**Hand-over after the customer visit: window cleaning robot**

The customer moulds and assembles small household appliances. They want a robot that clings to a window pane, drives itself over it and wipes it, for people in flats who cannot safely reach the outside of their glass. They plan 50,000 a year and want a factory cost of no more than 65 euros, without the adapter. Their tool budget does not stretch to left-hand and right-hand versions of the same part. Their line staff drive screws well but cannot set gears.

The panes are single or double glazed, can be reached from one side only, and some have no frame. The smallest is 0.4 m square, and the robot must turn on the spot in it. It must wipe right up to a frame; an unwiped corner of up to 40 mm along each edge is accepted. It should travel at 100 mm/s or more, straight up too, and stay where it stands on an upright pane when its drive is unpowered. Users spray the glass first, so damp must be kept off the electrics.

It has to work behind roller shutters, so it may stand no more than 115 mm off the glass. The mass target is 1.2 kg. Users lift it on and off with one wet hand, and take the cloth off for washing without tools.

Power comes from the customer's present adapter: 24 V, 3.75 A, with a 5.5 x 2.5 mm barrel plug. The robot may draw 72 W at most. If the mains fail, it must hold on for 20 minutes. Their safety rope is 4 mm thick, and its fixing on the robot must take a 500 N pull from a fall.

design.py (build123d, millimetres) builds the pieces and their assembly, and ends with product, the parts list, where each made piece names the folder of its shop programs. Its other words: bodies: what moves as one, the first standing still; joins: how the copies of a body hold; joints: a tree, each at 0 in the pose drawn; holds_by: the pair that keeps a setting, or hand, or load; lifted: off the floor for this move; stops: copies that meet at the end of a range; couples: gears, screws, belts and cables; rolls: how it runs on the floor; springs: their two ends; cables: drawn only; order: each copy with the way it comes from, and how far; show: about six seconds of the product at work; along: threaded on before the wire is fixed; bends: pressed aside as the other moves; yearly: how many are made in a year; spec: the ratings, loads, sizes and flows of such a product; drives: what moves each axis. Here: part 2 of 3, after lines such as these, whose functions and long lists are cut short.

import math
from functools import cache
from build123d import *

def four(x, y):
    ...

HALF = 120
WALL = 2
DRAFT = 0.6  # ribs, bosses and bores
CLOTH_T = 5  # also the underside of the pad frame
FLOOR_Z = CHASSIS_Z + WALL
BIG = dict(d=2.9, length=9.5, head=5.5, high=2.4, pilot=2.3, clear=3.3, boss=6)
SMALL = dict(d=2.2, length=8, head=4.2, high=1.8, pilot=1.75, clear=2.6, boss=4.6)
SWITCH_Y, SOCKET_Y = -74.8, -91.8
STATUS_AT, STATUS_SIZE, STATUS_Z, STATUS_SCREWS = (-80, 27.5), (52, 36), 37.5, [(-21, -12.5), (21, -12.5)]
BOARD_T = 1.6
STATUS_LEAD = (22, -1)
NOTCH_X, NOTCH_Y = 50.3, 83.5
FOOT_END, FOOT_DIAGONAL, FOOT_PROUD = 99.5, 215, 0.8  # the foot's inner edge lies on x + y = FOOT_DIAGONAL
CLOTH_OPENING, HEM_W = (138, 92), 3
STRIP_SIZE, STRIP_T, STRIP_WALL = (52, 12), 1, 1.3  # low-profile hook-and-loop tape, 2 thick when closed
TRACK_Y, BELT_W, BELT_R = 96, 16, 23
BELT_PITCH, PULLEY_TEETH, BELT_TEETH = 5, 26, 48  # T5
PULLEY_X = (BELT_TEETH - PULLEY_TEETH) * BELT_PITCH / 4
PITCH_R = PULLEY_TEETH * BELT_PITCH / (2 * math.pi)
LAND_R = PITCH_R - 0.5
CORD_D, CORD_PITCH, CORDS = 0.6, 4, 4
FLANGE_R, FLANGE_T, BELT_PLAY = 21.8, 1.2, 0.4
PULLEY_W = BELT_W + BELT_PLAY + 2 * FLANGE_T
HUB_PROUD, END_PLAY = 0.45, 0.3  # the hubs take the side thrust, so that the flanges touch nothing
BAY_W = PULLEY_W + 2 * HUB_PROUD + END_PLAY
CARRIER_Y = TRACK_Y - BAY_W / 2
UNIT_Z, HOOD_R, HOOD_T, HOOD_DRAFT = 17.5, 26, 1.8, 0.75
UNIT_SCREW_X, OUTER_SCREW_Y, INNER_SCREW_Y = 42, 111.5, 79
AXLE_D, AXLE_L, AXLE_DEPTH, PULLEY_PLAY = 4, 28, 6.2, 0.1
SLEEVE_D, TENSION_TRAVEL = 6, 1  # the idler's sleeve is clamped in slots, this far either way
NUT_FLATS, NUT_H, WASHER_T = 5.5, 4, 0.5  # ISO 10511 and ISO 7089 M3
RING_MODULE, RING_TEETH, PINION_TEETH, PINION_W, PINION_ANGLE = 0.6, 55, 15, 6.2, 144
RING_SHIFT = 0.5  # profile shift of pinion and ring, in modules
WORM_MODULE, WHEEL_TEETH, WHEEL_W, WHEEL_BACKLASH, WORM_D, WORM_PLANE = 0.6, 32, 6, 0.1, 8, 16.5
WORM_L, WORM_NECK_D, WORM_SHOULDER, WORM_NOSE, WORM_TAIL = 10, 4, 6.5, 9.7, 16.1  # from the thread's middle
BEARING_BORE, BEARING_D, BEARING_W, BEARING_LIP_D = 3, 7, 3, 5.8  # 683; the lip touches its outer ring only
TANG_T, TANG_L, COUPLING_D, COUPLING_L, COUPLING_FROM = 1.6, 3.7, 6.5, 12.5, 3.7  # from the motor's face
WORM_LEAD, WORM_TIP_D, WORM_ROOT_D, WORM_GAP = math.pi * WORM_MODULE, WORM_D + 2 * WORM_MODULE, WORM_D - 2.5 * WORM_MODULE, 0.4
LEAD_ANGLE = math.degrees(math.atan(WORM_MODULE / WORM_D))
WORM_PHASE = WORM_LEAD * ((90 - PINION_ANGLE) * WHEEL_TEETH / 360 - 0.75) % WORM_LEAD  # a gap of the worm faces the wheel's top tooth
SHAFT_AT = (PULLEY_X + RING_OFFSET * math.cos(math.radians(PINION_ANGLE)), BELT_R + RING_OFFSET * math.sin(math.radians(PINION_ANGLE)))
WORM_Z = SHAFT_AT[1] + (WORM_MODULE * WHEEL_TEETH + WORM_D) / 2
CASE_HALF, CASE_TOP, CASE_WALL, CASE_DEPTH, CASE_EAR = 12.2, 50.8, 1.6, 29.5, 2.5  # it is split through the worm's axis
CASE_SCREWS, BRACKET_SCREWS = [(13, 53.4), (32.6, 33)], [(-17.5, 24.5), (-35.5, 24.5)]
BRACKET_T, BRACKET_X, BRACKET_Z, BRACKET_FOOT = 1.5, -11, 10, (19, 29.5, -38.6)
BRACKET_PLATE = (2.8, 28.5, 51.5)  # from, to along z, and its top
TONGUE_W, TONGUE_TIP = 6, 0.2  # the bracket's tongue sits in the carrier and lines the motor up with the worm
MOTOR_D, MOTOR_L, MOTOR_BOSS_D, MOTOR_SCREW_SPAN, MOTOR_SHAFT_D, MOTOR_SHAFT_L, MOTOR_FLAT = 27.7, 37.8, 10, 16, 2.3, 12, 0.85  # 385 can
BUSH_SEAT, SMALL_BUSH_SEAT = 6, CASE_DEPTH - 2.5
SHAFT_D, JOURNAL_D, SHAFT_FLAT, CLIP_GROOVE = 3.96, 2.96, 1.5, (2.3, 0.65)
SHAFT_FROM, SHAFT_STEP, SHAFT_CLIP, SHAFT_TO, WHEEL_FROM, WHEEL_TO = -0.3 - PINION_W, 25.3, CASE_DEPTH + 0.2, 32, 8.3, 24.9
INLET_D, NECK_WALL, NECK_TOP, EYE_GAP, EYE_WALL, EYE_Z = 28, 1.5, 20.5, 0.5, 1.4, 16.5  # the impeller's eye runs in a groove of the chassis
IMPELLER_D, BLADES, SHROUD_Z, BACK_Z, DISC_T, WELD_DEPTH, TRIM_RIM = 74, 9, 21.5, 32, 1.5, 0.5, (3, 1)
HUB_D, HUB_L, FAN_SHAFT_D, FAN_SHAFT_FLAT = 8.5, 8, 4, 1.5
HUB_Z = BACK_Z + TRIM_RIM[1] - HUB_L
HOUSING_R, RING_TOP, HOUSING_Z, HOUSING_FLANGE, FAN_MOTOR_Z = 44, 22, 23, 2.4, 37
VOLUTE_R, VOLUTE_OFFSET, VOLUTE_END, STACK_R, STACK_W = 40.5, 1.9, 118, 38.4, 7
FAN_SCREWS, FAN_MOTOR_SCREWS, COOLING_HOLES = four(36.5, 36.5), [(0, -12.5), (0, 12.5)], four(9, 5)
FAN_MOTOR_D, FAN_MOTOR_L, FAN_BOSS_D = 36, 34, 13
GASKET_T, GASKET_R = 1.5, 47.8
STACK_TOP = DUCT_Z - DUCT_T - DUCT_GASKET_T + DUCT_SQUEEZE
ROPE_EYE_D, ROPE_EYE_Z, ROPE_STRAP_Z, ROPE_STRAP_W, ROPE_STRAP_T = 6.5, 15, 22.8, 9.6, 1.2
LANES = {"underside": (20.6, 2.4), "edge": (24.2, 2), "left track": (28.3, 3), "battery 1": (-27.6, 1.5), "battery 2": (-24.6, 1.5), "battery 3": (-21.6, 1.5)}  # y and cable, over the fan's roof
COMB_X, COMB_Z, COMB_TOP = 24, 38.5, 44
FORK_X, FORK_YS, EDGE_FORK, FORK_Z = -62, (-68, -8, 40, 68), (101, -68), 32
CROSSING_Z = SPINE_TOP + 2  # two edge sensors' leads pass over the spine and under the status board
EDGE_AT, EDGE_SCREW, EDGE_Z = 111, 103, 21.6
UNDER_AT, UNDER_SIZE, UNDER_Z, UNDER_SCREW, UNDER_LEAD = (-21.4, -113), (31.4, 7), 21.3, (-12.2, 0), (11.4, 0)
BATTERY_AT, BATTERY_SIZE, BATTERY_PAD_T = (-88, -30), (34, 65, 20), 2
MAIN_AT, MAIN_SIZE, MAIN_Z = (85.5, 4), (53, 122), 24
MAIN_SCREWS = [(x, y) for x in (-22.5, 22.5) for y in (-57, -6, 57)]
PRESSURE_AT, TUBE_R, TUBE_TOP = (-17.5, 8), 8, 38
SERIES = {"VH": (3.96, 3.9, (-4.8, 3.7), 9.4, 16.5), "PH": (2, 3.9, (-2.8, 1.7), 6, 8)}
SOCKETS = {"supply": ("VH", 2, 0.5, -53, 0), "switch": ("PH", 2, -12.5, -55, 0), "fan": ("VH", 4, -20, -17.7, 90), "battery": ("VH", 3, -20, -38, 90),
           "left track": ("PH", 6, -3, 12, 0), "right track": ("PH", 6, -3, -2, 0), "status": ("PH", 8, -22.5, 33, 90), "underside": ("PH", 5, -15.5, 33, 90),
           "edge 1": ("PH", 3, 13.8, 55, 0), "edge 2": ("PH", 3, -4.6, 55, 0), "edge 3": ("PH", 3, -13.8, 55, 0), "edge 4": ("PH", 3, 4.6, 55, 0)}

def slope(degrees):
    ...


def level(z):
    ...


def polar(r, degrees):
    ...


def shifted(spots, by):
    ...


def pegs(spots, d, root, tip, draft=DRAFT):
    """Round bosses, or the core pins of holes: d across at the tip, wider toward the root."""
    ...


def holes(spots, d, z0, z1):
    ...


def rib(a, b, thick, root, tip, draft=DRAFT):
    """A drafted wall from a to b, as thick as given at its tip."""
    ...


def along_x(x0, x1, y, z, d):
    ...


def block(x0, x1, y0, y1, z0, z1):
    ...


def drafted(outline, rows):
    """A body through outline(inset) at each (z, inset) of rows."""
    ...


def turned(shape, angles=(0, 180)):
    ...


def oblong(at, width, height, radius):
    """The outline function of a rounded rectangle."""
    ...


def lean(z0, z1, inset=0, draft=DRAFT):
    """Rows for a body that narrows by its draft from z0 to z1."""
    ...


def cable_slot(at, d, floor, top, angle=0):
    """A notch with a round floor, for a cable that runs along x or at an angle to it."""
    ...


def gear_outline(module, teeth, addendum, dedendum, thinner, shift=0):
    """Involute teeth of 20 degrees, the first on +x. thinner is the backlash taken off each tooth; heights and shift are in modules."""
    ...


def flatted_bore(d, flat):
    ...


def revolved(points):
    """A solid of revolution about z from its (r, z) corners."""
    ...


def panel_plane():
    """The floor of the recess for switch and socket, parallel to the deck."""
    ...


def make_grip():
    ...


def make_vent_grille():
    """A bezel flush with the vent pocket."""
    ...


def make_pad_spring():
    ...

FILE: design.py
def cloth_corners(inset):
    """The cloth's outline as x, y and corner radius."""
    edge, cut, x, y = HALF + 0.4 - inset, FOOT_DIAGONAL - 1 - 1.4 * inset, NOTCH_X - 0.3 + inset, NOTCH_Y - 1.2 - inset
    quarter = [(edge, cut - edge, 14 - inset), (cut - edge, edge, 14 - inset), (x, edge, 11 - inset), (x, y, 8 + inset)]
    half = quarter + [(-a, b, r) for a, b, r in quarter[::-1]]
    return half + [(-a, -b, r) for a, b, r in half]


def opening_corners(more):
    x, y = CLOTH_OPENING[0] / 2 + more, CLOTH_OPENING[1] / 2 + more
    half = [(x, y - 3.5, 15 + more), (0, y + 0.7, 500), (-x, y - 3.5, 15 + more)]
    return half + [(-a, -b, r) for a, b, r in half]


def rounded_polygon(corners):
    with BuildSketch() as outline:
        Polygon(*[c[:2] for c in corners], align=None)
        for x, y, r in corners:
            fillet(outline.vertices().sort_by_distance((x, y, 0))[0], r)
    return outline.sketch


def make_cloth():  # its polyester pile is drawn as a flat layer, out to the edge that is cut and sealed by ultrasound
    with BuildPart() as cloth:
        with BuildSketch():
            add(rounded_polygon(cloth_corners(0)))
            add(rounded_polygon(opening_corners(HEM_W)), mode=Mode.SUBTRACT)
        extrude(amount=CLOTH_T)
    return cloth.part


def hem(outer, inner):
    """The overlocked seam that binds a cut edge of the cloth."""
    with BuildPart() as seam:
        with BuildSketch(level(0.7)):
            add(rounded_polygon(outer))
            add(rounded_polygon(inner), mode=Mode.SUBTRACT)
        extrude(amount=CLOTH_T - 0.7)
        fillet(seam.edges().group_by(Axis.Z)[0], 1.2)
    return seam.part


def make_inner_hem():
    return hem(opening_corners(HEM_W), opening_corners(0))


def make_strip():  # either half of a hook-and-loop tape
    with BuildPart() as strip:
        Box(*STRIP_SIZE, STRIP_T, align=(Align.CENTER, Align.CENTER, Align.MIN))
    return strip.part


def hood_outline(inset, r=HOOD_R + HOOD_T):
    x, r, low = PULLEY_X, r - inset, UNIT_Z + max(inset, 0)
    with BuildSketch() as outline:
        with BuildLine():
            FilletPolyline((x + r, low), (x + r, BELT_R + r), (-x - r, BELT_R + r), (-x - r, low), radius=r)
            Line((-x - r, low), (x + r, low))
        make_face()
    return outline.sketch


def hood_screws():
    x, y = polar(HOOD_R + 3.6, 45)
    return [(s * (PULLEY_X + x), BELT_R + y) for s in (-1, 1)]


def axles():
    return [(PULLEY_X, BELT_R), (-PULLEY_X, BELT_R)]


def case_outline(inset):
    low = UNIT_Z + 0.2
    return oblong((SHAFT_AT[0], (low + CASE_TOP) / 2), 2 * CASE_HALF, CASE_TOP - low, 3.5)(inset)


def case_room(floor, more=0):
    """The inside of either half of the gear case, between the blocks that carry the worm's bearings."""
    blocks = [oblong((SHAFT_AT[0] + s * (WORM_SHOULDER + 4.8), WORM_Z + 2), 10, 14, 1) for s in (-1, 1)]
    return drafted(case_outline, lean(WORM_PLANE, floor, CASE_WALL - more)).cut(*[drafted(outline, lean(WORM_PLANE, floor, more, -DRAFT)) for outline in blocks])


def block_pockets(face):
    """They core out the bearing blocks from the face of either half."""
    floor = WORM_PLANE + math.copysign(BEARING_D / 2 + CASE_WALL, face - WORM_PLANE)
    return [drafted(oblong((SHAFT_AT[0] + s * (CASE_HALF - 3), WORM_Z + 0.8), 2.5, 8.2, 1), lean(face, floor)) for s in (-1, 1)]


def bearing_seats():
    """Each bearing lies between a shoulder of the worm and a lip of the case, with 0.2 of end play in all."""
    x, lip = SHAFT_AT[0], WORM_SHOULDER + BEARING_W + 0.1
    steps = ((lip, BEARING_D + 0.02), (lip + 0.7, BEARING_LIP_D))
    return [along_x(x - reach, x + reach, WORM_Z, WORM_PLANE, d) for reach, d in steps] + [along_x(x - WORM_TAIL, x, WORM_Z, WORM_PLANE, BEARING_BORE + 0.5)]


def plate_openings(z0, z1):
    """Through carrier and side plate: the slot for the idler's screw, and the window for the rope's strap."""
    with BuildPart() as openings:
        with BuildSketch(level(z0)):
            with Locations(axles()[1]):
                SlotCenterToCenter(2 * TENSION_TRAVEL, 3.2)
            with Locations((0, ROPE_STRAP_Z + ROPE_STRAP_T)):
                RectangleRounded(ROPE_STRAP_W + 0.8, 2 * ROPE_STRAP_T + 1, 0.5)
        extrude(amount=z1 - z0)
    return openings.part


def standing_boss(x, root, z):
    """A boss for an upright screw at x and z, which draws along z from the wall at root."""
    r, way = BIG["boss"] / 2, math.copysign(1, z - root)
    with BuildPart() as boss:
        with BuildSketch(Plane.XZ.offset(-UNIT_Z)):
            with BuildLine():
                Polyline((x - r, z), (x - r - 0.15, root), (x + r + 0.15, root), (x + r, z))
                ThreePointArc((x + r, z), (x, z + way * r), (x - r, z))
            make_face()
        extrude(amount=-10)
        with BuildSketch(Plane.YZ.offset(x)):
            Polygon((UNIT_Z, root), (UNIT_Z + 9.6, root), (UNIT_Z + 9.2, z + way * 4), (UNIT_Z, z + way * 4), align=None)
        extrude(amount=5, both=True, mode=Mode.INTERSECT)
    return boss.part


def standing_pilots(z):
    return [Solid.make_cylinder(BIG["pilot"] / 2, 8.2, Plane((x, UNIT_Z, z), z_dir=(0, 1, 0))) for x in (-UNIT_SCREW_X, UNIT_SCREW_X)]


def make_carrier():
    foot_z, drive = CARRIER_Y - INNER_SCREW_Y, axles()[:1]
    with BuildPart() as carrier:
        add([drafted(hood_outline, lean(0, -BAY_W, 0, HOOD_DRAFT))] + pegs(hood_screws(), BIG["boss"], 0, -BAY_W, HOOD_DRAFT))
        add(drafted(lambda inset: hood_outline(inset, HOOD_R), [(-BAY_W, -BAY_W * slope(HOOD_DRAFT)), (0, 0)]), mode=Mode.SUBTRACT)
        with BuildSketch():
            add(hood_outline(0))
            with Locations(hood_screws()):
                Circle(BIG["boss"] / 2 + BAY_W * slope(HOOD_DRAFT))
            with Locations(CASE_SCREWS[0]):
                Circle(3.4)
        extrude(amount=WALL)
        add(drafted(case_outline, lean(WALL, WORM_PLANE, -0.1, HOOD_DRAFT)))  # the lower half of the gear case
        add(case_room(WALL), mode=Mode.SUBTRACT)
        with BuildPart():  # cradle for the motor's can
            add(rib((BRACKET_X - 21, WORM_Z - 6), (BRACKET_X - 21, WORM_Z + 6), 1.5, WALL, 3.5))
            add(along_x(BRACKET_X - MOTOR_L, BRACKET_X, WORM_Z, WORM_PLANE, MOTOR_D + 0.2), mode=Mode.SUBTRACT)
        bosses = pegs([SHAFT_AT], 11.4, WALL, BUSH_SEAT) + pegs(drive, 7.2, WALL, AXLE_DEPTH + 1.4)
        bosses += pegs(CASE_SCREWS, SMALL["boss"] + 1.2, WALL, WORM_PLANE) + pegs(CASE_SCREWS, SMALL["boss"] - 0.5, WORM_PLANE, WORM_PLANE + 0.9, 3)
        bosses += [rib((PULLEY_X - 0.7, BELT_R - 4.2), (PULLEY_X - 0.7, BELT_R - 2), 3.4, WALL, AXLE_DEPTH + 1)]
        bosses += [rib((-PULLEY_X - 4, BELT_R + s * (NUT_FLATS / 2 + 0.75)), (4 - PULLEY_X, BELT_R + s * (NUT_FLATS / 2 + 0.75)), 1.2, WALL, WALL + 3) for s in (-1, 1)]  # these keep the idler's nut from turning
        bosses += pegs(BRACKET_SCREWS, SMALL["boss"], WALL, BRACKET_Z)
        bosses += [standing_boss(x, WALL - 0.5, foot_z) for x in (-UNIT_SCREW_X, UNIT_SCREW_X)]
        add(bosses)
        cuts = holes([SHAFT_AT], 7.92, 0, BUSH_SEAT) + holes(drive, AXLE_D - 0.04, 0, AXLE_DEPTH) + standing_pilots(foot_z) + bearing_seats() + block_pockets(0) + [plate_openings(0, WALL)]
        cuts += holes(BRACKET_SCREWS, SMALL["pilot"], WALL + 0.5, BRACKET_Z) + pegs(hood_screws(), BIG["pilot"] - 0.12, -BAY_W, -BAY_W + 8.6, 0.8)
        cuts += holes(CASE_SCREWS, SMALL["pilot"], WORM_PLANE - 7, WORM_PLANE + 1) + pegs(CASE_SCREWS, 2.4, 0, WORM_PLANE - 8.6, 1)
        cuts += [block(BRACKET_X - 0.15, BRACKET_X + BRACKET_T + 0.15, WORM_Z - TONGUE_W / 2 - 0.05, WORM_Z + TONGUE_W / 2 + 0.05, 0, WALL)]
        cuts += pegs(hood_screws(), 3, WALL, -BAY_W + 10.2, 1)
        cuts += pegs([SHAFT_AT], 7.92, BUSH_SEAT, BUSH_SEAT - 0.4, 45) + pegs(drive, AXLE_D - 0.04, 0, 0.3, 45)
        add(cuts, mode=Mode.SUBTRACT)
    return carrier.part


def make_side_plate():
    inner, outer, foot_z, drive = -BAY_W, -BAY_W - HOOD_T, CARRIER_Y - OUTER_SCREW_Y, axles()[:1]
    with BuildPart() as plate:
        with BuildSketch(level(inner)):
            add(hood_outline(0))
            with Locations(hood_screws()):
                Circle(3.5)
        extrude(amount=-HOOD_T)
        add(pegs(drive, 7.2, outer, outer - 1.4, 10) + [standing_boss(x, outer + 0.5, foot_z) for x in (-UNIT_SCREW_X, UNIT_SCREW_X)])
        cuts = holes(drive, AXLE_D + 0.1, AXLE_DEPTH - AXLE_L - 0.3, inner) + pegs(drive, AXLE_D + 0.1, inner, inner - 0.3, 45)  # blind: the axle is shut in
        add(cuts + holes(hood_screws(), BIG["clear"], outer, inner) + standing_pilots(foot_z) + [plate_openings(outer, inner)], mode=Mode.SUBTRACT)
    return plate.part


def make_gear_cover():
    """It shuts the worm's bearings in, and the grease."""
    floor = CASE_DEPTH - CASE_WALL
    with BuildPart() as cover:
        add([drafted(case_outline, lean(WORM_PLANE, CASE_DEPTH))] + pegs(CASE_SCREWS, 6.8, WORM_PLANE, WORM_PLANE + CASE_EAR))
        add(case_room(floor), mode=Mode.SUBTRACT)
        add(pegs([SHAFT_AT], 9.4, floor, SMALL_BUSH_SEAT))
        cuts = holes([SHAFT_AT], 5.92, SMALL_BUSH_SEAT, CASE_DEPTH) + pegs([SHAFT_AT], 5.92, SMALL_BUSH_SEAT, SMALL_BUSH_SEAT + 0.3, 45) + bearing_seats() + block_pockets(CASE_DEPTH)
        cuts += holes(CASE_SCREWS, SMALL["clear"], WORM_PLANE, WORM_PLANE + CASE_EAR) + pegs(CASE_SCREWS, SMALL["boss"] - 0.4, WORM_PLANE, WORM_PLANE + 1, 3)
        add(cuts, mode=Mode.SUBTRACT)
    return cover.part


def bracket_holes():
    """In the motor's plate: height, z and diameter."""
    return [(WORM_Z, WORM_PLANE, MOTOR_BOSS_D + 0.1)] + [(WORM_Z, WORM_PLANE + s * MOTOR_SCREW_SPAN / 2, 2.7) for s in (-1, 1)]


def tongue_corners():
    a, b, near = WORM_Z + TONGUE_W / 2, WORM_Z - TONGUE_W / 2, BRACKET_PLATE[0]
    return [(a, near, 0.75), (a, TONGUE_TIP, 0.75), (b, TONGUE_TIP, 0.75), (b, near, 0.75)]


def bracket_corners():
    """The motor's plate down to the foot's bend: height, z and corner radius."""
    (low, high, _), (near, far, top), bend = BRACKET_FOOT, BRACKET_PLATE, BRACKET_Z + 2 * BRACKET_T
    return [(low, bend, 0), (low, far - 8, 2), (high + 2, far, 2), (top, far, 2), (top, near, 2), *tongue_corners(), (high + 3, near, 2), (high + 3, bend + 1.5, 1), (high, bend + 1.5, 1), (high, bend, 0)]


def make_motor_bracket():
    (low, high, end), t = BRACKET_FOOT, BRACKET_T
    with BuildPart() as bracket:
        with BuildSketch(Plane.YZ.offset(BRACKET_X)) as plate:
            Polygon(*[c[:2] for c in bracket_corners()[::-1]], align=None)
            for y, z, r in bracket_corners()[1:-1]:
                fillet(plate.vertices().sort_by_distance((y, z, 0))[0], r)
            for y, z, d in bracket_holes():
                with Locations((y, z)):
                    Circle(d / 2, mode=Mode.SUBTRACT)
        extrude(amount=t, dir=(1, 0, 0))
        with BuildSketch(Plane.XZ.offset(-low)):  # the bend, inner radius t
            with Locations((BRACKET_X - t, BRACKET_Z + 2 * t)):
                Circle(2 * t)
                Circle(t, mode=Mode.SUBTRACT)
                Rectangle(2 * t, 2 * t, align=(Align.MIN, Align.MAX), mode=Mode.INTERSECT)
        extrude(amount=low - high)
        with BuildSketch(level(BRACKET_Z)) as foot:
            with Locations((end, low)):
                Rectangle(BRACKET_X - t - end, high - low, align=Align.MIN)
            fillet(foot.vertices().group_by(Axis.X)[0], 2)
            with Locations(BRACKET_SCREWS):
                Circle(SMALL["clear"] / 2, mode=Mode.SUBTRACT)
        extrude(amount=t)
    return bracket.part


def make_worm():
    """Right-handed, one start; z runs from the tang toward the nose. Its two ball bearings take the mesh's 10 N of thrust, 26 N at the limit."""
    root, tip = WORM_ROOT_D / 2, WORM_TIP_D / 2 + 0.1
    wide = WORM_GAP / 2 + (tip - root) * slope(20)
    with BuildPart() as groove:
        with BuildSketch(Plane.XZ):
            Polygon((root, -WORM_GAP / 2), (tip, -wide), (tip, wide), (root, WORM_GAP / 2), align=None)
        sweep(path=Edge.make_helix(WORM_LEAD, WORM_LEAD, root), is_frenet=True)
    journal, neck, c = BEARING_BORE / 2, WORM_NECK_D / 2, 0.2
    end = lambda s, far: [(WORM_TIP_D / 2, s * WORM_L / 2), (neck, s * WORM_L / 2), (neck, s * WORM_SHOULDER), (journal, s * WORM_SHOULDER), (journal, s * (far - c)), (journal - c, s * far), (0, s * far)]
    with BuildPart() as worm:
        add(revolved(end(-1, WORM_TAIL)[::-1] + end(1, WORM_NOSE)))
        for turn in range(-4, 3):
            add(groove.part.moved(Pos(0, 0, WORM_PHASE + turn * WORM_LEAD)), mode=Mode.SUBTRACT)
        add(turned(block(-2, 2, TANG_T / 2, 2, -WORM_TAIL, TANG_L - WORM_TAIL)), mode=Mode.SUBTRACT)
    return worm.part


def make_worm_coupling():
    """It is pressed on the motor's flatted shaft; its slot drives the worm's tang and passes no thrust."""
    depth = MOTOR_SHAFT_L - COUPLING_FROM + 0.3
    with BuildPart() as coupling:
        add(pegs([(0, 0)], COUPLING_D, 0, COUPLING_L))
        extrude(flatted_bore(MOTOR_SHAFT_D - 0.04, MOTOR_FLAT - 0.02), amount=depth, mode=Mode.SUBTRACT)
        add(rib((-COUPLING_D, 0), (COUPLING_D, 0), TANG_T + 0.2, COUPLING_L, depth), mode=Mode.SUBTRACT)
    return coupling.part


def make_worm_wheel(hobbed=True):
    """Its teeth are slanted to the worm's lead."""
    r, low = WORM_MODULE * WHEEL_TEETH / 2, WORM_PLANE - WHEEL_W / 2
    twist = math.degrees(WHEEL_W * slope(LEAD_ANGLE) / r)
    with BuildPart() as wheel:
        if hobbed:
            teeth = gear_outline(WORM_MODULE, WHEEL_TEETH, 1, 1.25, WHEEL_BACKLASH)
            add(Solid.make_loft([teeth.outer_wire().moved(Location((0, 0, WORM_PLANE + s * WHEEL_W / 2), s * twist / 2)) for s in (-1, 1)], ruled=True))
        else:
            add(holes([(0, 0)], 2 * (r + WORM_MODULE), low, low + WHEEL_W))
        add(pegs([(0, 0)], 13.6, low, WORM_PLANE - 1, 3) + pegs([(0, 0)], 13.6, low + WHEEL_W, WORM_PLANE + 1, 3), mode=Mode.SUBTRACT)
        add(pegs([(0, 0)], 7, WORM_PLANE, WHEEL_FROM) + pegs([(0, 0)], 7, WORM_PLANE, WHEEL_TO))
        bore = lambda inset: flatted_bore(SHAFT_D + 0.04 - 2 * inset, SHAFT_FLAT + 0.02 - inset)
        add(drafted(bore, [(WHEEL_FROM, -0.07), (WORM_PLANE, 0), (SHAFT_STEP, -0.09)]), mode=Mode.SUBTRACT)
    return wheel.part


def pinion_outline():
    return gear_outline(RING_MODULE, PINION_TEETH, 0.9, 1.1, 0.04, RING_SHIFT)


def pinion_bore():
    return flatted_bore(SHAFT_D - 0.03, SHAFT_FLAT)


def make_pinion():
    with BuildPart() as pinion:
        extrude(pinion_outline(), amount=PINION_W, dir=(0, 0, 1))
        extrude(pinion_bore(), amount=PINION_W, mode=Mode.SUBTRACT)
    return pinion.part


def shaft_flats():
    return [(SHAFT_FROM, SHAFT_FROM + PINION_W), (WHEEL_FROM, SHAFT_STEP)]


def make_pinion_shaft():
    r, j, (groove, wide), c = SHAFT_D / 2, JOURNAL_D / 2, CLIP_GROOVE, 0.3
    with BuildPart() as shaft:
        add(revolved([(0, SHAFT_FROM), (r - c, SHAFT_FROM), (r, SHAFT_FROM + c), (r, SHAFT_STEP - c / 2), (r - c / 2, SHAFT_STEP), (j, SHAFT_STEP), (j, SHAFT_CLIP), (groove / 2, SHAFT_CLIP),
                      (groove / 2, SHAFT_CLIP + wide), (j, SHAFT_CLIP + wide), (j, SHAFT_TO - c), (j - c, SHAFT_TO), (0, SHAFT_TO)]))
        add([block(SHAFT_FLAT, 3, -3, 3, z0, z1) for z0, z1 in shaft_flats()], mode=Mode.SUBTRACT)
    return shaft.part


def pulley_teeth(inset):
    """T5 grooves, one of them on +y."""
    angle = lambda s: math.degrees(s / LAND_R)
    edges, top, root = [], LAND_R - inset, LAND_R - 1.35 - inset
    for k in range(PULLEY_TEETH):
        a, mouth, floor = 90 + k * 360 / PULLEY_TEETH, angle(1.42 + inset), angle(0.98 + inset)
        corners = [polar(top, a - mouth), polar(root, a - floor), polar(root, a + floor), polar(top, a + mouth)]
        edges += [Edge.make_line(p, q) for p, q in zip(corners, corners[1:])]
        edges += [Edge.make_three_point_arc(corners[-1], polar(top, a + 180 / PULLEY_TEETH), polar(top, a + 360 / PULLEY_TEETH - mouth))]
    return Face(Wire(edges))


PULLEY_WEB, SPIGOT_R = (10, 11.7), 18.3


def pulley_blank():
    """Toothed rim, inboard flange, spigot for the loose flange, and the outboard hollow with its ribs."""
    flange = PULLEY_W - FLANGE_T
    with BuildPart() as blank:
        add(drafted(pulley_teeth, [(flange, 0), (FLANGE_T, 0.15)]))
        add(revolved([(0, flange), (LAND_R + 0.3, flange), (FLANGE_R, flange + 0.3), (FLANGE_R, PULLEY_W), (0, PULLEY_W)]))
        add(revolved([(0, 0), (SPIGOT_R - 0.3, 0), (SPIGOT_R, 0.3), (SPIGOT_R, FLANGE_T), (0, FLANGE_T)]))
        add(pegs([(0, 0)], 33.6, 0, PULLEY_WEB[0], 1.2), mode=Mode.SUBTRACT)
        add([rib(polar(2.8, a), polar(17.4, a), 1.1, PULLEY_WEB[0], 2, 1) for a in range(0, 360, 60)])
    return blank.part


def pulley(hollow, axle):
    bore, low, high = axle + PULLEY_PLAY, -HUB_PROUD, PULLEY_W + HUB_PROUD
    with BuildPart() as wheel:
        add(pulley_blank())
        add(hollow, mode=Mode.SUBTRACT)
        add(pegs([(0, 0)], axle + 3.2, PULLEY_WEB[0], low) + pegs([(0, 0)], axle + 3, PULLEY_WEB[0], high))
        add(holes([(0, 0)], bore, low, high) + pegs([(0, 0)], bore, low, low + 0.3, 45) + pegs([(0, 0)], bore, high, high - 0.3, 45), mode=Mode.SUBTRACT)
    return wheel.part


def make_drive_pulley():
    with BuildPart() as ring_gear:  # the room inside the inner teeth, whose tips are cut back to clear the pinion's roots
        extrude(gear_outline(RING_MODULE, RING_TEETH, 1.15, 0.85, -0.12, RING_SHIFT).moved(Pos(0, 0, PULLEY_WEB[1])), amount=PULLEY_W - PULLEY_WEB[1], dir=(0, 0, 1))
    return pulley(ring_gear.part, AXLE_D)


def make_idler_pulley():
    return pulley(pegs([(0, 0)], 33.6, PULLEY_W, PULLEY_WEB[1], 1.2), SLEEVE_D)


def make_pulley_flange():
    """It is welded on ultrasonically once the belt is in place."""
    with BuildPart() as flange:
        r = SPIGOT_R + 0.02
        add(revolved([(r, 0), (FLANGE_R, 0), (FLANGE_R, FLANGE_T - 0.3), (LAND_R + 0.3, FLANGE_T), (r, FLANGE_T)]))
    return flange.part


def on_belt(s, r):
    """The point s along the pitch line from the top of the idler, at radius r."""
    run, turn = 2 * PULLEY_X, math.pi * PITCH_R
    side, s = (1, s) if s % (2 * (run + turn)) < run + turn else (-1, s - run - turn)
    s %= 2 * (run + turn)
    x, y = (s - PULLEY_X, r) if s < run else shifted([polar(r, 90 - math.degrees((s - run) / PITCH_R))], (PULLEY_X, 0))[0]
    return side * x, side * y


def belt_inside():
    tooth = [(-1.25, LAND_R), (-0.8, LAND_R - 1.2), (0.8, LAND_R - 1.2), (1.25, LAND_R)]
    edges = []
    for k in range(BELT_TEETH):
        s = k * BELT_PITCH
        corners = [on_belt(s + u, r) for u, r in tooth]
        edges += [Edge.make_line(p, q) for p, q in zip(corners, corners[1:])]
        land = [corners[-1], on_belt(s + BELT_PITCH / 2, LAND_R), on_belt(s + BELT_PITCH + tooth[0][0], LAND_R)]
        edges += [Edge.make_line(land[0], land[2]) if abs(land[0][1] - land[2][1]) < 1e-6 else Edge.make_three_point_arc(*land)]
    return Face(Wire(edges))


def make_belt_cord():  # one turn of the cord, drawn square and closed
    with BuildPart() as cord:
        with BuildSketch():
            SlotCenterToCenter(2 * PULLEY_X, 2 * PITCH_R + CORD_D)
            SlotCenterToCenter(2 * PULLEY_X, 2 * PITCH_R - CORD_D, mode=Mode.SUBTRACT)
        extrude(amount=CORD_D / 2, both=True)
    return cord.part


def cord_places():
    return [Pos(0, 0, (k - (CORDS - 1) / 2) * CORD_PITCH) for k in range(CORDS)]


def make_belt():
    """Aramid cord is wound on the mould's core at the pitch line and moulded in: the peak pull of 43 N stretches it by 0.06%."""
    groove = [(-0.35, BELT_R + 0.1), (-0.2, BELT_R - 0.5), (0.2, BELT_R - 0.5), (0.35, BELT_R + 0.1)]
    with BuildPart() as belt:
        with BuildSketch():
            SlotCenterToCenter(2 * PULLEY_X, 2 * BELT_R)
            add([belt_inside()] + [Face(Wire.make_polygon([on_belt((k + 0.5) * BELT_PITCH + u, r) for u, r in groove[::-1]])) for k in range(BELT_TEETH)], mode=Mode.SUBTRACT)
        extrude(amount=BELT_W / 2, both=True)
        add([make_belt_cord().moved(place) for place in cord_places()], mode=Mode.SUBTRACT)
    return belt.part


# ---------------------------------------------------------------- fan
def blade_outline(inset):
    """Curved backward, for a fan that turns anticlockwise."""
    with BuildSketch() as outline:
        SlotArc(Edge.make_three_point_arc(polar(18.3, 0), polar(27.5, -31), polar(IMPELLER_D / 2 - 1.4, -55)), 1.3 - 2 * inset)
    return outline.sketch


def blade_angles():
    return [k * 360 / BLADES for k in range(BLADES)]


def make_impeller():
    """Its back is z = 0. The blades' tips run at 80 m/s, which gives over 3.2 kPa; the controller holds 2.8.
    With its shroud welded on it is balanced to G6.3 by trimming the rim on its back; drawn untrimmed"""
    r, (wide, high) = IMPELLER_D / 2, TRIM_RIM
    with BuildPart() as impeller:
        add(revolved([(0, -DISC_T), (r, -DISC_T), (r, high), (r - wide + high, high), (r - wide, 0), (0, 0)]))
        add(pegs([(0, 0)], HUB_D, -DISC_T, high - HUB_L, 2) + pegs([(0, 0)], HUB_D, 0, high, 10))
        add(turned(drafted(blade_outline, [(SHROUD_Z + DISC_T - WELD_DEPTH - BACK_Z, 0), (-DISC_T, -0.09)]), blade_angles()))
        extrude(flatted_bore(FAN_SHAFT_D, FAN_SHAFT_FLAT).moved(Pos(0, 0, high)), amount=-HUB_L, mode=Mode.SUBTRACT)
    return impeller.part


def make_shroud():
    """The blades' tips are shear-welded into its grooves, which centre it; the melt's allowance is left out"""
    eye, top = INLET_D / 2 + NECK_WALL + EYE_GAP, SHROUD_Z + DISC_T
    with BuildPart() as shroud:
        add(revolved([(eye + 0.05, EYE_Z), (eye + EYE_WALL - 0.05, EYE_Z), (eye + EYE_WALL, SHROUD_Z), (IMPELLER_D / 2, SHROUD_Z), (IMPELLER_D / 2, top), (eye + 1.2, top), (eye, top - 1.2)]))
        add(turned(drafted(blade_outline, [(top - WELD_DEPTH, 0), (top + 0.1, -0.01)]), blade_angles()), mode=Mode.SUBTRACT)
    return shroud.part


def stack_arc():
    return [polar(STACK_R, a) for a in (70, 90, 110)]


def stack_outline(inset):
    with BuildSketch() as outline:
        SlotArc(Edge.make_three_point_arc(*stack_arc()), STACK_W - 2 * inset)
    return outline.sketch


def volute_outline(inset):
    """Two half spirals, each of which widens from its tongue to a stack."""
    with BuildSketch() as outline:
        with Locations([polar(VOLUTE_OFFSET, VOLUTE_END + a) for a in (0, 180)]):
            Circle(VOLUTE_R - inset)
        for a in (0, 180):
            with BuildSketch(mode=Mode.SUBTRACT):
                with Locations(Rot(0, 0, VOLUTE_END + a) * Pos(0, -inset)):
                    Rectangle(2 * HOUSING_R, 2 * HOUSING_R, align=Align.MIN)
                with Locations(polar(VOLUTE_OFFSET, VOLUTE_END + a + 180)):
                    Circle(VOLUTE_R - inset, mode=Mode.SUBTRACT)
    return outline.sketch


def housing_room(more=0):
    return drafted(volute_outline, lean(HOUSING_Z - more, FAN_MOTOR_Z - WALL + more, -more))

def make_fan_housing():
    """Six crush ribs on its spigot centre it in the chassis' ring, however the two shrink. The impeller's back draws clean air from the cover through motor and cooling holes."""
    spigot = VOLUTE_R + VOLUTE_OFFSET + 0.1
    with BuildPart() as crush_rib:
        with BuildSketch(Plane.XZ):
            Polygon((spigot + 0.5, HOUSING_Z), (spigot + 0.5, RING_TOP - 2), (HOUSING_R - 0.55, RING_TOP - 2), (HOUSING_R - 0.02, RING_TOP - 0.8), (HOUSING_R, HOUSING_Z), align=None)
        extrude(amount=0.4, both=True)
    with BuildPart() as housing:
        with BuildSketch(level(HOUSING_Z)):
            Circle(GASKET_R + 0.2)
            for angle in (45, 135):
                SlotCenterToCenter(2 * math.hypot(*FAN_SCREWS[0]), 8, rotation=angle)
            with Locations(FAN_SCREWS):
                Circle(BIG["clear"] / 2 + 0.15, mode=Mode.SUBTRACT)
        extrude(amount=HOUSING_FLANGE)
        add(revolved([(spigot, HOUSING_Z), (spigot + 0.05, RING_TOP - 2), (HOUSING_R - 0.55, RING_TOP - 2), (HOUSING_R - 0.5, HOUSING_Z)]))
        add(turned(crush_rib.part, range(0, 360, 60)))
        add([drafted(volute_outline, lean(HOUSING_Z, FAN_MOTOR_Z, -WALL))] + turned(drafted(stack_outline, [(FAN_MOTOR_Z - 1, -1.8), (STACK_TOP, -1.5)])))
        for x in (-COMB_X, COMB_X):
            for side in (-1, 1):
                lanes = [(y, d) for y, d in LANES.values() if y * side > 0]
                add(rib((x, min(y - d / 2 for y, d in lanes) - 1.3), (x, max(y + d / 2 for y, d in lanes) + 1.3), 1.2, FAN_MOTOR_Z - 0.1, COMB_TOP))
                add([cable_slot((x, y), d, COMB_Z, COMB_TOP + 1) for y, d in lanes], mode=Mode.SUBTRACT)
        add([rib(polar(FAN_MOTOR_D / 2 + 1.5, a), polar(VOLUTE_R, a), 1.2, FAN_MOTOR_Z - 0.1, FAN_MOTOR_Z + 1.3) for a in (-20, 20, 160, 200)])
        cuts = [housing_room()] + turned(drafted(stack_outline, [(FAN_MOTOR_Z - WALL - 0.1, 0.1), (STACK_TOP, -0.2)])) + holes(COOLING_HOLES, 4, HOUSING_Z, FAN_MOTOR_Z)
        add(cuts + holes([(0, 0)], FAN_BOSS_D + 0.1, HOUSING_Z, FAN_MOTOR_Z) + holes(FAN_MOTOR_SCREWS, 3.4, HOUSING_Z, FAN_MOTOR_Z), mode=Mode.SUBTRACT)
    return housing.part


def make_fan_gasket():  # adhesive foam
    with BuildPart() as gasket:
        with BuildSketch():
            Circle(GASKET_R)
            Circle(HOUSING_R, mode=Mode.SUBTRACT)
        extrude(amount=GASKET_T)
    return gasket.part


# ---------------------------------------------------------------- boards
def board(size, screws):
    with BuildPart() as pcb:
        with BuildSketch():
            RectangleRounded(*size, 1.5)
            with Locations(screws):
                Circle(1.2, mode=Mode.SUBTRACT)
        extrude(amount=BOARD_T)
    return pcb.part


def socket_pins(name):
    series, ways, x, y, angle = SOCKETS[name]
    return shifted([polar((k - (ways - 1) / 2) * SERIES[series][0], angle) for k in range(ways)], (x, y))


def make_main_board():
    with BuildPart() as pcb:
        add(board(MAIN_SIZE, MAIN_SCREWS))
        add(holes([pin for name in SOCKETS if SOCKETS[name][0] == "VH" for pin in socket_pins(name)], 1.7, 0, BOARD_T), mode=Mode.SUBTRACT)  # for JST VH pins
    return pcb.part


def make_status_board():
    return board(STATUS_SIZE, STATUS_SCREWS)


def make_under_board():
    return board(UNDER_SIZE, [UNDER_SCREW])


# ---------------------------------------------------------------- bought parts
def pan_screw(d, length, head, high, point):
    with BuildPart() as screw:
        add(revolved([(0, -length), (0.1 * d if point else 0.38 * d, -length), (d / 2, -length + (0.8 if point else 0.12) * d), (d / 2, 0), (head / 2, 0), (head / 2, high), (0, high)]))
        fillet(screw.edges().group_by(Axis.Z)[-1], 0.45 * high)
        with BuildPart(mode=Mode.SUBTRACT):  # cross recess
            add(revolved([(0, 0.3 * high), (0.08 * head, 0.3 * high), (0.28 * head, high), (0, high)]))
            with BuildSketch():
                Rectangle(head, 0.13 * head)
                Rectangle(0.13 * head, head)
            extrude(amount=high, mode=Mode.INTERSECT)
    return screw.part


def make_tapping_screw(size):
    return pan_screw(size["d"], size["length"], size["head"], size["high"], True)


def make_machine_screw(d, length):  # ISO 7045
    return pan_screw(d, length, *{2.5: (5, 2.1), 3: (5.6, 2.4)}[d], False)


def make_lock_nut():  # ISO 10511 M3
    with BuildPart() as nut:
        with BuildSketch():
            RegularPolygon(NUT_FLATS / 2, 6, major_radius=False)
        extrude(amount=2.4)
        add(revolved([(0, 2.4), (2.6, 2.4), (2.6, NUT_H - 0.4), (2.2, NUT_H), (0, NUT_H)]))
        add(holes([(0, 0)], 3, 0, NUT_H), mode=Mode.SUBTRACT)
    return nut.part


def make_ring(bore, outside, length):  # a washer, a spacer, or a ball bearing without its inside
    with BuildPart() as ring:
        add(revolved([(bore / 2, 0), (outside / 2, 0), (outside / 2, length), (bore / 2, length)]))
    return ring.part


def make_axle():  # ISO 2338
    r = AXLE_D / 2
    with BuildPart() as axle:
        add(revolved([(0, 0), (r - 0.4, 0), (r, 0.4), (r, AXLE_L - 0.4), (r - 0.4, AXLE_L), (0, AXLE_L)]))
    return axle.part


def make_clip():  # DIN 6799 2.3
    with BuildPart() as clip:
        with BuildSketch():
            Circle(3)
            Circle(CLIP_GROOVE[0] / 2, mode=Mode.SUBTRACT)
            Polygon((0, 0.97), (0, -0.97), (1, -0.97), (3, -1.7), (3, 1.7), (1, 0.97), align=None, mode=Mode.SUBTRACT)
        extrude(amount=0.6)
    return clip.part


def make_bush(bore, outside, length, flange, thick):
    with BuildPart() as bush:
        b, r, end = bore / 2, outside / 2, thick - length
        add(revolved([(b, end + 0.2), (b + 0.2, end), (r - 0.2, end), (r, end + 0.2), (r, 0), (flange / 2, 0), (flange / 2, thick), (b + 0.2, thick), (b, thick - 0.2)]))
    return bush.part


def make_track_motor():
    """The front face is z = 0; the encoder's board and socket sit on the tail."""
    r, bore, tail = MOTOR_D / 2, MOTOR_SHAFT_D / 2 + 0.02, -MOTOR_L
    with BuildPart() as motor:
        add(revolved([(bore, 2), (MOTOR_BOSS_D / 2, 2), (MOTOR_BOSS_D / 2, 0), (r - 0.7, 0), (r, -0.7), (r, tail + 2), (r - 0.5, tail + 2), (r - 0.5, tail), (4, tail), (4, tail - 1.2), (11, tail - 1.2), (11, tail - 2.4), (bore, tail - 2.4)]))
        add([block(-15.5, -8, -6, 6, tail - 6.9, tail - 2.4), block(-14, -8, -6, 6, tail - 2.4, tail - 1.2)])
        add([block(x - 1.5, x + 1.5, y - 1, y + 1, tail - 5, tail - 2.4) for x, y in ((0, 8.5), (8.6, 0))])  # Hall sensors
        add(holes([(s * MOTOR_SCREW_SPAN / 2, 0) for s in (-1, 1)], 2.5, -3.5, 0), mode=Mode.SUBTRACT)
    return motor.part


def make_track_motor_shaft():
    """With the encoder's magnet; the front end has a flat."""
    r, end, tail = MOTOR_SHAFT_D / 2, MOTOR_SHAFT_L, -MOTOR_L - 3
    with BuildPart() as shaft:
        add(revolved([(0, end), (r - 0.3, end), (r, end - 0.3), (r, tail), (6.5, tail), (6.5, tail - 2.5), (0, tail - 2.5)]))
        add(block(MOTOR_FLAT, 2, -2, 2, COUPLING_FROM, end), mode=Mode.SUBTRACT)
    return shaft.part


FAN_CAP_R, FAN_LEAD_Z = 16, 10.5


def make_fan_motor():
    """A brushless motor with its driver under one vented cap; its flange stands on z = 0 and its shaft points to -z."""
    r, boss = FAN_MOTOR_D / 2, FAN_BOSS_D / 2
    with BuildPart() as motor:
        add(revolved([(2.53, -3), (boss, -3), (boss, 0), (r, 0), (r, 4), (FAN_CAP_R, 4), (FAN_CAP_R, FAN_MOTOR_L - 1), (FAN_CAP_R - 1, FAN_MOTOR_L), (0, FAN_MOTOR_L), (0, FAN_MOTOR_L - 3), (2.53, FAN_MOTOR_L - 3)]))
        add(holes(FAN_MOTOR_SCREWS, 3, 0, 4) + holes(COOLING_HOLES, 4, 0, FAN_MOTOR_L), mode=Mode.SUBTRACT)
    return motor.part


def make_fan_motor_shaft():
    """A shoulder, a flat and an M3 thread carry the impeller."""
    r, shoulder, seat = FAN_SHAFT_D / 2 - 0.01, HUB_Z + HUB_L - FAN_MOTOR_Z, HUB_Z + 0.3 - FAN_MOTOR_Z
    with BuildPart() as shaft:
        add(revolved([(0, seat - 6), (1.2, seat - 6), (1.5, seat - 5.7), (1.5, seat), (r - 0.3, seat), (r, seat + 0.3), (r, shoulder), (2.5, shoulder), (2.5, FAN_MOTOR_L - 4), (0, FAN_MOTOR_L - 4)]))
        add(block(FAN_SHAFT_FLAT - 0.01, 3, -3, 3, seat, shoulder), mode=Mode.SUBTRACT)
    return shaft.part


def make_battery():
    with BuildPart() as pack:
        Box(*BATTERY_SIZE, align=(Align.CENTER, Align.CENTER, Align.MIN))
        fillet(pack.edges(), 2)
    return pack.part


def make_edge_sensor():
    """Its barrel looks down along z; the ear points to -x and stands on z = 0."""
    ear = (EDGE_AT - EDGE_SCREW) * math.sqrt(2)
    with BuildPart() as sensor:
        add(revolved([(0, -10.5), (2.4, -10.5), (2.7, -11.3), (3.2, -11.3), (3.5, -11), (3.5, 0), (3.2, 0), (3.2, 3), (0, 3)]))
        with BuildSketch():
            with Locations((-ear / 2, 0)):
                SlotCenterToCenter(ear, 6)
            with Locations((-ear, 0)):
                Circle(SMALL["clear"] / 2, mode=Mode.SUBTRACT)
        extrude(amount=1.8)
    return sensor.part


def make_pressure_sensor():
    with BuildPart() as sensor:
        add(block(-3.5, 3.5, -3.5, 3.5, 0, 3.5))
        add(holes([(0, 0)], 3, 3.5, 9.5))
        add(holes([(0, 0)], 1.1, 2.5, 9.5), mode=Mode.SUBTRACT)
    return sensor.part


def make_pressure_tube():
    """From the chassis' nipple at the origin over to the sensor."""
    with BuildPart() as tube:
        with BuildLine(Plane.XZ):
            Line((0, FLOOR_Z + 1), (0, TUBE_TOP))
            ThreePointArc((0, TUBE_TOP), (TUBE_R, TUBE_TOP + TUBE_R), (2 * TUBE_R, TUBE_TOP))
            Line((2 * TUBE_R, TUBE_TOP), (2 * TUBE_R, MAIN_Z + BOARD_T + 4))
        with BuildSketch(level(FLOOR_Z + 1)):
            Circle(2.25)
            Circle(1.35, mode=Mode.SUBTRACT)
        sweep()
    return tube.part


def connector_body(series, ways, inset, z0, z1):
    """The key lies on +y."""
    pitch, ends, (y0, y1), *_ = SERIES[series]
    half = ((ways - 1) * pitch + ends) / 2 - inset
    with BuildPart() as body:
        add(block(-half, half, y0 + inset, y1 - inset, z0, z1))
        if inset:
            add(block(-1, 1, 0, y1, z0, z1))
    return body.part


def make_socket(series, ways):
    high = SERIES[series][3]
    with BuildPart() as socket:
        add(connector_body(series, ways, 0, 0, high))
        add(connector_body(series, ways, 0.55, 1.8, high), mode=Mode.SUBTRACT)
    return socket.part


def make_plug(series, ways):
    high, mated = SERIES[series][3:]
    with BuildPart() as plug:
        add([connector_body(series, ways, 0.55, 1.8, high), connector_body(series, ways, 0, high, mated)])
    return plug.part


ROCKER_SWITCH_L = 15  # rim length, in front of the panel
ROCKER_SWITCH_W = 10.5  # rim width
ROCKER_SWITCH_RIM = 1.5  # rim thickness
ROCKER_SWITCH_CUT_L = 13.5  # cut-out length
ROCKER_SWITCH_CUT_W = 8.5  # cut-out width
ROCKER_SWITCH_PANEL_MIN = 0.8  # thinnest panel
ROCKER_SWITCH_PANEL_MAX = 2  # thickest panel
ROCKER_SWITCH_DEPTH = 10.5  # body depth behind the panel's front, without the tabs
ROCKER_SWITCH_TILT = 11  # tilt of the rocker to either side
ROCKER_SWITCH_TAB_W = 2.8  # width of the push-on tabs
ROCKER_SWITCH_TAB_L = 6  # length of the tabs
ROCKER_SWITCH_TABS = [[0, 0], [5, 0]]  # tabs' places, x and y


def make_rocker_switch_housing():
    with BuildPart() as housing:
        with Locations((0, 0, ROCKER_SWITCH_RIM / 2)):
            Box(ROCKER_SWITCH_L, ROCKER_SWITCH_W, ROCKER_SWITCH_RIM)
        fillet(housing.edges().filter_by(Axis.Z), 1)
        chamfer(housing.faces().sort_by(Axis.Z)[-1].edges(), 0.5)
        with Locations((0, 0, -ROCKER_SWITCH_DEPTH / 2)):
            Box(ROCKER_SWITCH_CUT_L - 0.3, ROCKER_SWITCH_CUT_W - 0.3, ROCKER_SWITCH_DEPTH)
        with BuildSketch(Plane.XZ):  # snap wedges at both ends; their slopes take every panel thickness
            end = ROCKER_SWITCH_CUT_L / 2 - 0.2
            Polygon((end, -ROCKER_SWITCH_PANEL_MIN), (end + 0.75, -ROCKER_SWITCH_PANEL_MAX - 0.4), (end, -ROCKER_SWITCH_DEPTH * 0.65), align=None)
            mirror(about=Plane.YZ)
        extrude(amount=ROCKER_SWITCH_CUT_W * 0.22, both=True)
        with Locations((0, 0, -2.5 - ROCKER_SWITCH_L / 10)):  # well for the rocker
            Box(ROCKER_SWITCH_CUT_L - 2.3, ROCKER_SWITCH_CUT_W - 1.7, ROCKER_SWITCH_L, align=(Align.CENTER, Align.CENTER, Align.MIN), mode=Mode.SUBTRACT)
        with Locations(Location((0, 0, ROCKER_SWITCH_RIM / 2), (90, 0, 0))):
            Cylinder(0.65, ROCKER_SWITCH_CUT_W - 0.8, mode=Mode.SUBTRACT)  # the rocker's pivots snap in here
        with Locations(*[(x, y, -ROCKER_SWITCH_DEPTH - ROCKER_SWITCH_TAB_L / 2) for x, y in ROCKER_SWITCH_TABS]):
            Box(0.8, ROCKER_SWITCH_TAB_W, ROCKER_SWITCH_TAB_L)
        with Locations(*[Location((x, y, -ROCKER_SWITCH_DEPTH - ROCKER_SWITCH_TAB_L * 0.6), (0, 90, 0)) for x, y in ROCKER_SWITCH_TABS]):
            Cylinder(ROCKER_SWITCH_TAB_W / 7, 2, mode=Mode.SUBTRACT)
    return housing.part


def make_rocker_switch_rocker():
    r, slope = ROCKER_SWITCH_CUT_L / 2 - 1.3, math.tan(math.radians(ROCKER_SWITCH_TILT))
    top = ROCKER_SWITCH_RIM / 2 + 0.3  # height of the V's bottom above the pivot
    with BuildPart() as level:
        with BuildSketch(Plane.XZ):
            Circle(r)
            Polygon((0, top), (r, top + r * slope), (r, -2), (-r, -2), (-r, top + r * slope), align=None, mode=Mode.INTERSECT)
        extrude(amount=ROCKER_SWITCH_CUT_W / 2 - 1, both=True)
        with Locations(Location((0, 0, 0), (90, 0, 0))):
            Cylinder(0.6, ROCKER_SWITCH_CUT_W - 0.9)
        with BuildSketch(Plane(Location((0.55 * r, 0, top + 0.55 * r * slope), (0, -ROCKER_SWITCH_TILT, 0)))):
            Rectangle(r * 0.4, 0.6)  # I: on
        extrude(amount=-0.2, mode=Mode.SUBTRACT)
        with BuildSketch(Plane(Location((-0.55 * r, 0, top + 0.55 * r * slope), (0, ROCKER_SWITCH_TILT, 0)))):
            Circle(r * 0.2)  # O: off
            Circle(r * 0.2 - 0.5, mode=Mode.SUBTRACT)
        extrude(amount=-0.2, mode=Mode.SUBTRACT)
    with BuildPart() as rocker:
        with Locations(Location((0, 0, ROCKER_SWITCH_RIM / 2), (0, -ROCKER_SWITCH_TILT, 0))):
            add(level.part)
    return rocker.part


DC_PANEL_SOCKET_PIN = 2.45  # centre pin
DC_PANEL_SOCKET_MOUTH = 6.3  # opening for the plug
DC_PANEL_SOCKET_FLANGE = 13.8  # flange diameter
DC_PANEL_SOCKET_FLANGE_H = 2  # flange height
DC_PANEL_SOCKET_NECK = 12  # major diameter of the neck's thread
DC_PANEL_SOCKET_FLATS = 11  # across the neck's two flats
DC_PANEL_SOCKET_LEN = 14  # neck length behind the panel's front
DC_PANEL_SOCKET_DEEP = 10  # depth that the plug enters
DC_PANEL_SOCKET_PANEL = WALL  # panel thickness as drawn
DC_PANEL_SOCKET_NUT = 14  # nut, across flats
DC_PANEL_SOCKET_NUT_H = 4.3  # nut height
DC_PANEL_SOCKET_TAGS = [[0, 0], [0, -4], [0, 4]]  # solder tags, as [x, y]: centre pin, sleeve, switch
DC_PANEL_SOCKET_TAG = [2.2, 0.4, 4.5]  # tag: width, thickness, length


def make_dc_panel_socket_body():
    with BuildPart() as body:
        Cylinder(DC_PANEL_SOCKET_NECK / 2, DC_PANEL_SOCKET_LEN, align=(Align.CENTER, Align.CENTER, Align.MAX))
        Box(DC_PANEL_SOCKET_NECK, DC_PANEL_SOCKET_FLATS, 2 * DC_PANEL_SOCKET_LEN, mode=Mode.INTERSECT)  # two flats keep it from turning
        Cylinder(DC_PANEL_SOCKET_FLANGE / 2, DC_PANEL_SOCKET_FLANGE_H, align=(Align.CENTER, Align.CENTER, Align.MIN))
        chamfer(body.edges().group_by(Axis.Z)[-1], 0.5)
        with Locations((0, 0, DC_PANEL_SOCKET_FLANGE_H)):
            Cylinder(DC_PANEL_SOCKET_MOUTH / 2, DC_PANEL_SOCKET_DEEP, align=(Align.CENTER, Align.CENTER, Align.MAX), mode=Mode.SUBTRACT)
    return body.part


def make_dc_panel_socket_metal():
    wide, thick, long = DC_PANEL_SOCKET_TAG
    with BuildPart() as metal:
        with Locations((0, 0, DC_PANEL_SOCKET_FLANGE_H - DC_PANEL_SOCKET_DEEP)):
            Cylinder(DC_PANEL_SOCKET_PIN / 2, DC_PANEL_SOCKET_DEEP - 1, align=(Align.CENTER, Align.CENTER, Align.MIN))
        fillet(metal.edges().group_by(Axis.Z)[-1], 0.3 * DC_PANEL_SOCKET_PIN)
        for x, y in DC_PANEL_SOCKET_TAGS:
            with Locations((x, y, -DC_PANEL_SOCKET_LEN - long / 2)):
                Box(wide, thick, long)
            with Locations(Location((x, y, -DC_PANEL_SOCKET_LEN - 0.65 * long), (90, 0, 0))):
                Cylinder(0.28 * wide, 2, mode=Mode.SUBTRACT)  # wire eye
    return metal.part


def make_dc_panel_socket_nut():
    with BuildPart() as nut:
        with BuildSketch(Plane.XY.offset(-DC_PANEL_SOCKET_PANEL)):
            RegularPolygon(DC_PANEL_SOCKET_NUT / 2, 6, major_radius=False, rotation=30)
            Circle(DC_PANEL_SOCKET_NECK / 2 + 0.02, mode=Mode.SUBTRACT)
        extrude(amount=-DC_PANEL_SOCKET_NUT_H)
    return nut.part


# ---------------------------------------------------------------- places
SIDES = ("left", "right")
UNITS = [Rot(0, 0, angle) * Location((0, CARRIER_Y, 0), (90, 0, 0)) for angle in (0, 180)]
SWITCH_PLACE = panel_plane().location * Location((0, SWITCH_Y, 0), 90)
SOCKET_PLACE = panel_plane().location * Location((0, SOCKET_Y, 0), 90)
MAIN_TOP = Location((*MAIN_AT, MAIN_Z + BOARD_T))
UNDER_PLACE = Location((*UNDER_AT, UNDER_Z + BOARD_T), (180, 0, 0))  # its parts face the window
MOTOR_PLACE = Location((BRACKET_X, WORM_Z, WORM_PLANE), (0, 90, 0))
WORM_PLACE = MOTOR_PLACE * Pos(0, 0, SHAFT_AT[0] - BRACKET_X)
BEARING_PLACES = [WORM_PLACE * Pos(0, 0, z) for z in (-WORM_SHOULDER - BEARING_W, WORM_SHOULDER)]
BELT_PLACE = Pos(0, BELT_R, -BAY_W / 2)
PULLEY_Z = -(BAY_W + PULLEY_W) / 2
BATTERY_Z = FLOOR_Z + 0.7 * BATTERY_PAD_T  # the strap squeezes the foam


def down(spots, z):
    """Screws driven from above, their heads bearing at z."""
    return [Location((x, y, z)) for x, y in spots]


def up(spots, z):
    return [Location((x, y, z), (180, 0, 0)) for x, y in spots]


def in_units(*places):
    return [unit * place for unit in UNITS for place in places]


def on_shaft(z):
    return in_units(Location((*SHAFT_AT, z), PINION_ANGLE))


def socket_place(name):
    _, _, x, y, angle = SOCKETS[name]
    return MAIN_TOP * Location((x, y, 0), angle)


def sockets(series, ways):
    return [socket_place(name) for name, row in SOCKETS.items() if row[:2] == (series, ways)]


def point(place, x=0, y=0, z=0):
    return tuple((place * Pos(x, y, z)).position)


def into_plug(name, height, pin=None):
    """The last corner of a lead, and its end in a plug."""
    series, ways, *_ = SOCKETS[name]
    pitch, mated = SERIES[series][0], SERIES[series][4]
    x, y, z = point(socket_place(name), 0 if pin is None else (pin - (ways + 1) / 2) * pitch, 0, mated)
    return [(x, y, height), (x, y, z)]


def lead(d, colour, corners, cores=1):
    """A cable through its corners, each rounded to a little over three diameters."""
    corners = [Vector(c) for c in corners]
    ways = [(b - a).normalized() for a, b in zip(corners, corners[1:])]
    through = [(corners[0], ways[0])]
    for corner, before, after in zip(corners[1:], ways, ways[1:]):
        back = 3.2 * d * slope(before.get_angle(after) / 2)
        through += [(corner - before * back, before), (corner + after * back, after)]
    through += [(corners[-1], ways[-1])]
    through = [t for k, t in enumerate(through) if k == 0 or (t[0] - through[k - 1][0]).length > 0.3]
    return {"d": d, "cores": cores, "finish": colour + " plastic", "through": [["chassis", [round(v, 2) for v in at], [round(v, 3) for v in way]] for at, way in through]}


def over_fan(lane, layer=0):
    """Two points of a lane through the combs on the fan's roof."""
    y, d = LANES[lane]
    return [(x, y, COMB_Z + d / 2 + 0.1 + layer * (d + 0.1)) for x in (-COMB_X - 14, COMB_X + 14)]


def leads():
    """The cover's leads end in service loops, so that they are plugged in while it is held 150 above the chassis or stands beside it."""
    cables = []
    for pin, d, colour in ((1, 1.5, "red"), (2, 1.5, "black"), (3, 1.1, "blue"), (4, 1.1, "yellow")):
        y, z = 2 * pin - 5, FAN_MOTOR_Z + FAN_LEAD_Z
        cables += [lead(d, colour, [(math.sqrt(FAN_CAP_R ** 2 - y * y), y, z), (26, y, z), (50, into_plug("fan", z, pin)[0][1], z), *into_plug("fan", z, pin)])]
    for pin, colour in ((1, "red"), (2, "black")):
        tag, below = (point(SOCKET_PLACE, *DC_PANEL_SOCKET_TAGS[pin - 1], -DC_PANEL_SOCKET_LEN - k) for k in (DC_PANEL_SOCKET_TAG[2], 13))
        z, k = 18.6 + 2.2 * pin, 2 * pin
        cables += [lead(1.5, colour, [tag, below, (98.5 - k, -88, z), (98.5 - k, -60 - k, z), (63 + k, -60 - k, z), (63 + k, -88, z), (63 + k, -88, 47.3), *into_plug("supply", 47.3, pin)])]
        tab, below = (point(SWITCH_PLACE, *ROCKER_SWITCH_TABS[pin - 1], -ROCKER_SWITCH_DEPTH - k) for k in (ROCKER_SWITCH_TAB_L, 11.5))
        x = 58.4 + 1.6 * pin
        cables += [lead(1.2, "white", [tab, below, (x, tab[1], 26 + 1.5 * pin), (x, -108, 26 + 1.5 * pin), (x, -108, 44), (x, -66, 44), *into_plug("switch", 44, pin)])]
    for pin, colour in ((1, "red"), (2, "black"), (3, "yellow")):
        y, (start, end) = 1.8 * (pin - 2), over_fan(f"battery {pin}")
        cables += [lead(1.5, colour, [(BATTERY_AT[0] + BATTERY_SIZE[0] / 2, -54 + y, 34.6), (-60 - 0.6 * y, -54 + y, 34.6), start, end, (50, -34 + 2.2 * y, 47.3), *into_plug("battery", 47.3, pin)])]
    left, right = (point(unit * MOTOR_PLACE, -15.5, 0, -MOTOR_L - 4.6) for unit in UNITS)
    start, end = over_fan("left track")
    cables += [lead(3, "grey", [left, (left[0], *start[1:]), end, (54, 22, WORM_Z), *into_plug("left track", WORM_Z)], 6)]
    cables += [lead(3, "grey", [right, (right[0], -8, WORM_Z), *into_plug("right track", WORM_Z)], 6)]
    x, y = shifted([STATUS_LEAD], STATUS_AT)[0]
    cables += [lead(3, "white", [(x, y, STATUS_Z + BOARD_T), (x, y, 50), (-50, 6, 50), (-50, -44, 50), (-28, -44, 50), (-28, 25, 50), (36, 25, 50), *into_plug("status", 50)], 8)]
    x, y, z = point(UNDER_PLACE, *UNDER_LEAD)
    start, end = over_fan("underside")
    cables += [lead(2.4, "white", [(x, y, z), (x, y, 33), (-30, y + 1.5, 40.5), (-30, y + 1.5, 54), (-30, -52, 54), (-42, -6, 43), (-42, *start[1:]), end, (54, 21, 48), *into_plug("underside", 46)], 5)]
    near, far, lane = over_fan("edge"), over_fan("edge", 1), LANES["edge"][0]
    routes = [[(96, 92, 33), (97, 76, 41)], [(-96, 92, 33), (FORK_X, 80, FORK_Z), (FORK_X, 36, FORK_Z), (FORK_X, lane, CROSSING_Z), (-52, lane, CROSSING_Z), (-46, *far[0][1:]), *far, (52, 36, 45), (58, 50, 42)],
              [(-96, -92, 33), (FORK_X, -80, FORK_Z), (FORK_X, -4, FORK_Z), (FORK_X, 2, CROSSING_Z), (-46, 19, CROSSING_Z), *near, (50, 32, 36), (54, 54, 41)], [(EDGE_FORK[0], -98, FORK_Z), (EDGE_FORK[0], -63, FORK_Z), (EDGE_FORK[0], -54, 41), (EDGE_FORK[0], 40, 41)]]
    for k, ((x, y), route) in enumerate(zip(four(EDGE_AT, EDGE_AT), routes), 1):
        cables += [lead(2, "black", [(x, y, EDGE_Z + 3), (x, y, 32), *route, *into_plug(f"edge {k}", 41.5)], 3)]
    return cables


if __name__ == "__main__":
    grip, grille, hook, loop, spring, washer = make_grip(), make_vent_grille(), make_strip(), make_strip(), make_pad_spring(), make_ring(3.2, 9, 0.8)
    carrier, side_plate, gear_cover, bracket = make_carrier(), make_side_plate(), make_gear_cover(), make_motor_bracket()
    worm, wheel, pinion, shaft = make_worm(), make_worm_wheel(), make_pinion(), make_pinion_shaft()
    drive_pulley, idler, flange, belt = make_drive_pulley(), make_idler_pulley(), make_pulley_flange(), make_belt()
    motor, motor_shaft, axle, clip, edge_sensor = make_track_motor(), make_track_motor_shaft(), make_axle(), make_clip(), make_edge_sensor()
    bush, small_bush = make_bush(4, 8, 8, 12, 2), make_bush(3, 6, 4, 9, 1.5)
    big, small, nut, m3_washer = make_tapping_screw(BIG), make_tapping_screw(SMALL), make_lock_nut(), make_ring(3.2, 7, WASHER_T)
    track_screw, fan_screw, idler_screw = make_machine_screw(2.5, 4), make_machine_screw(3, 5), make_machine_screw(3, 30)
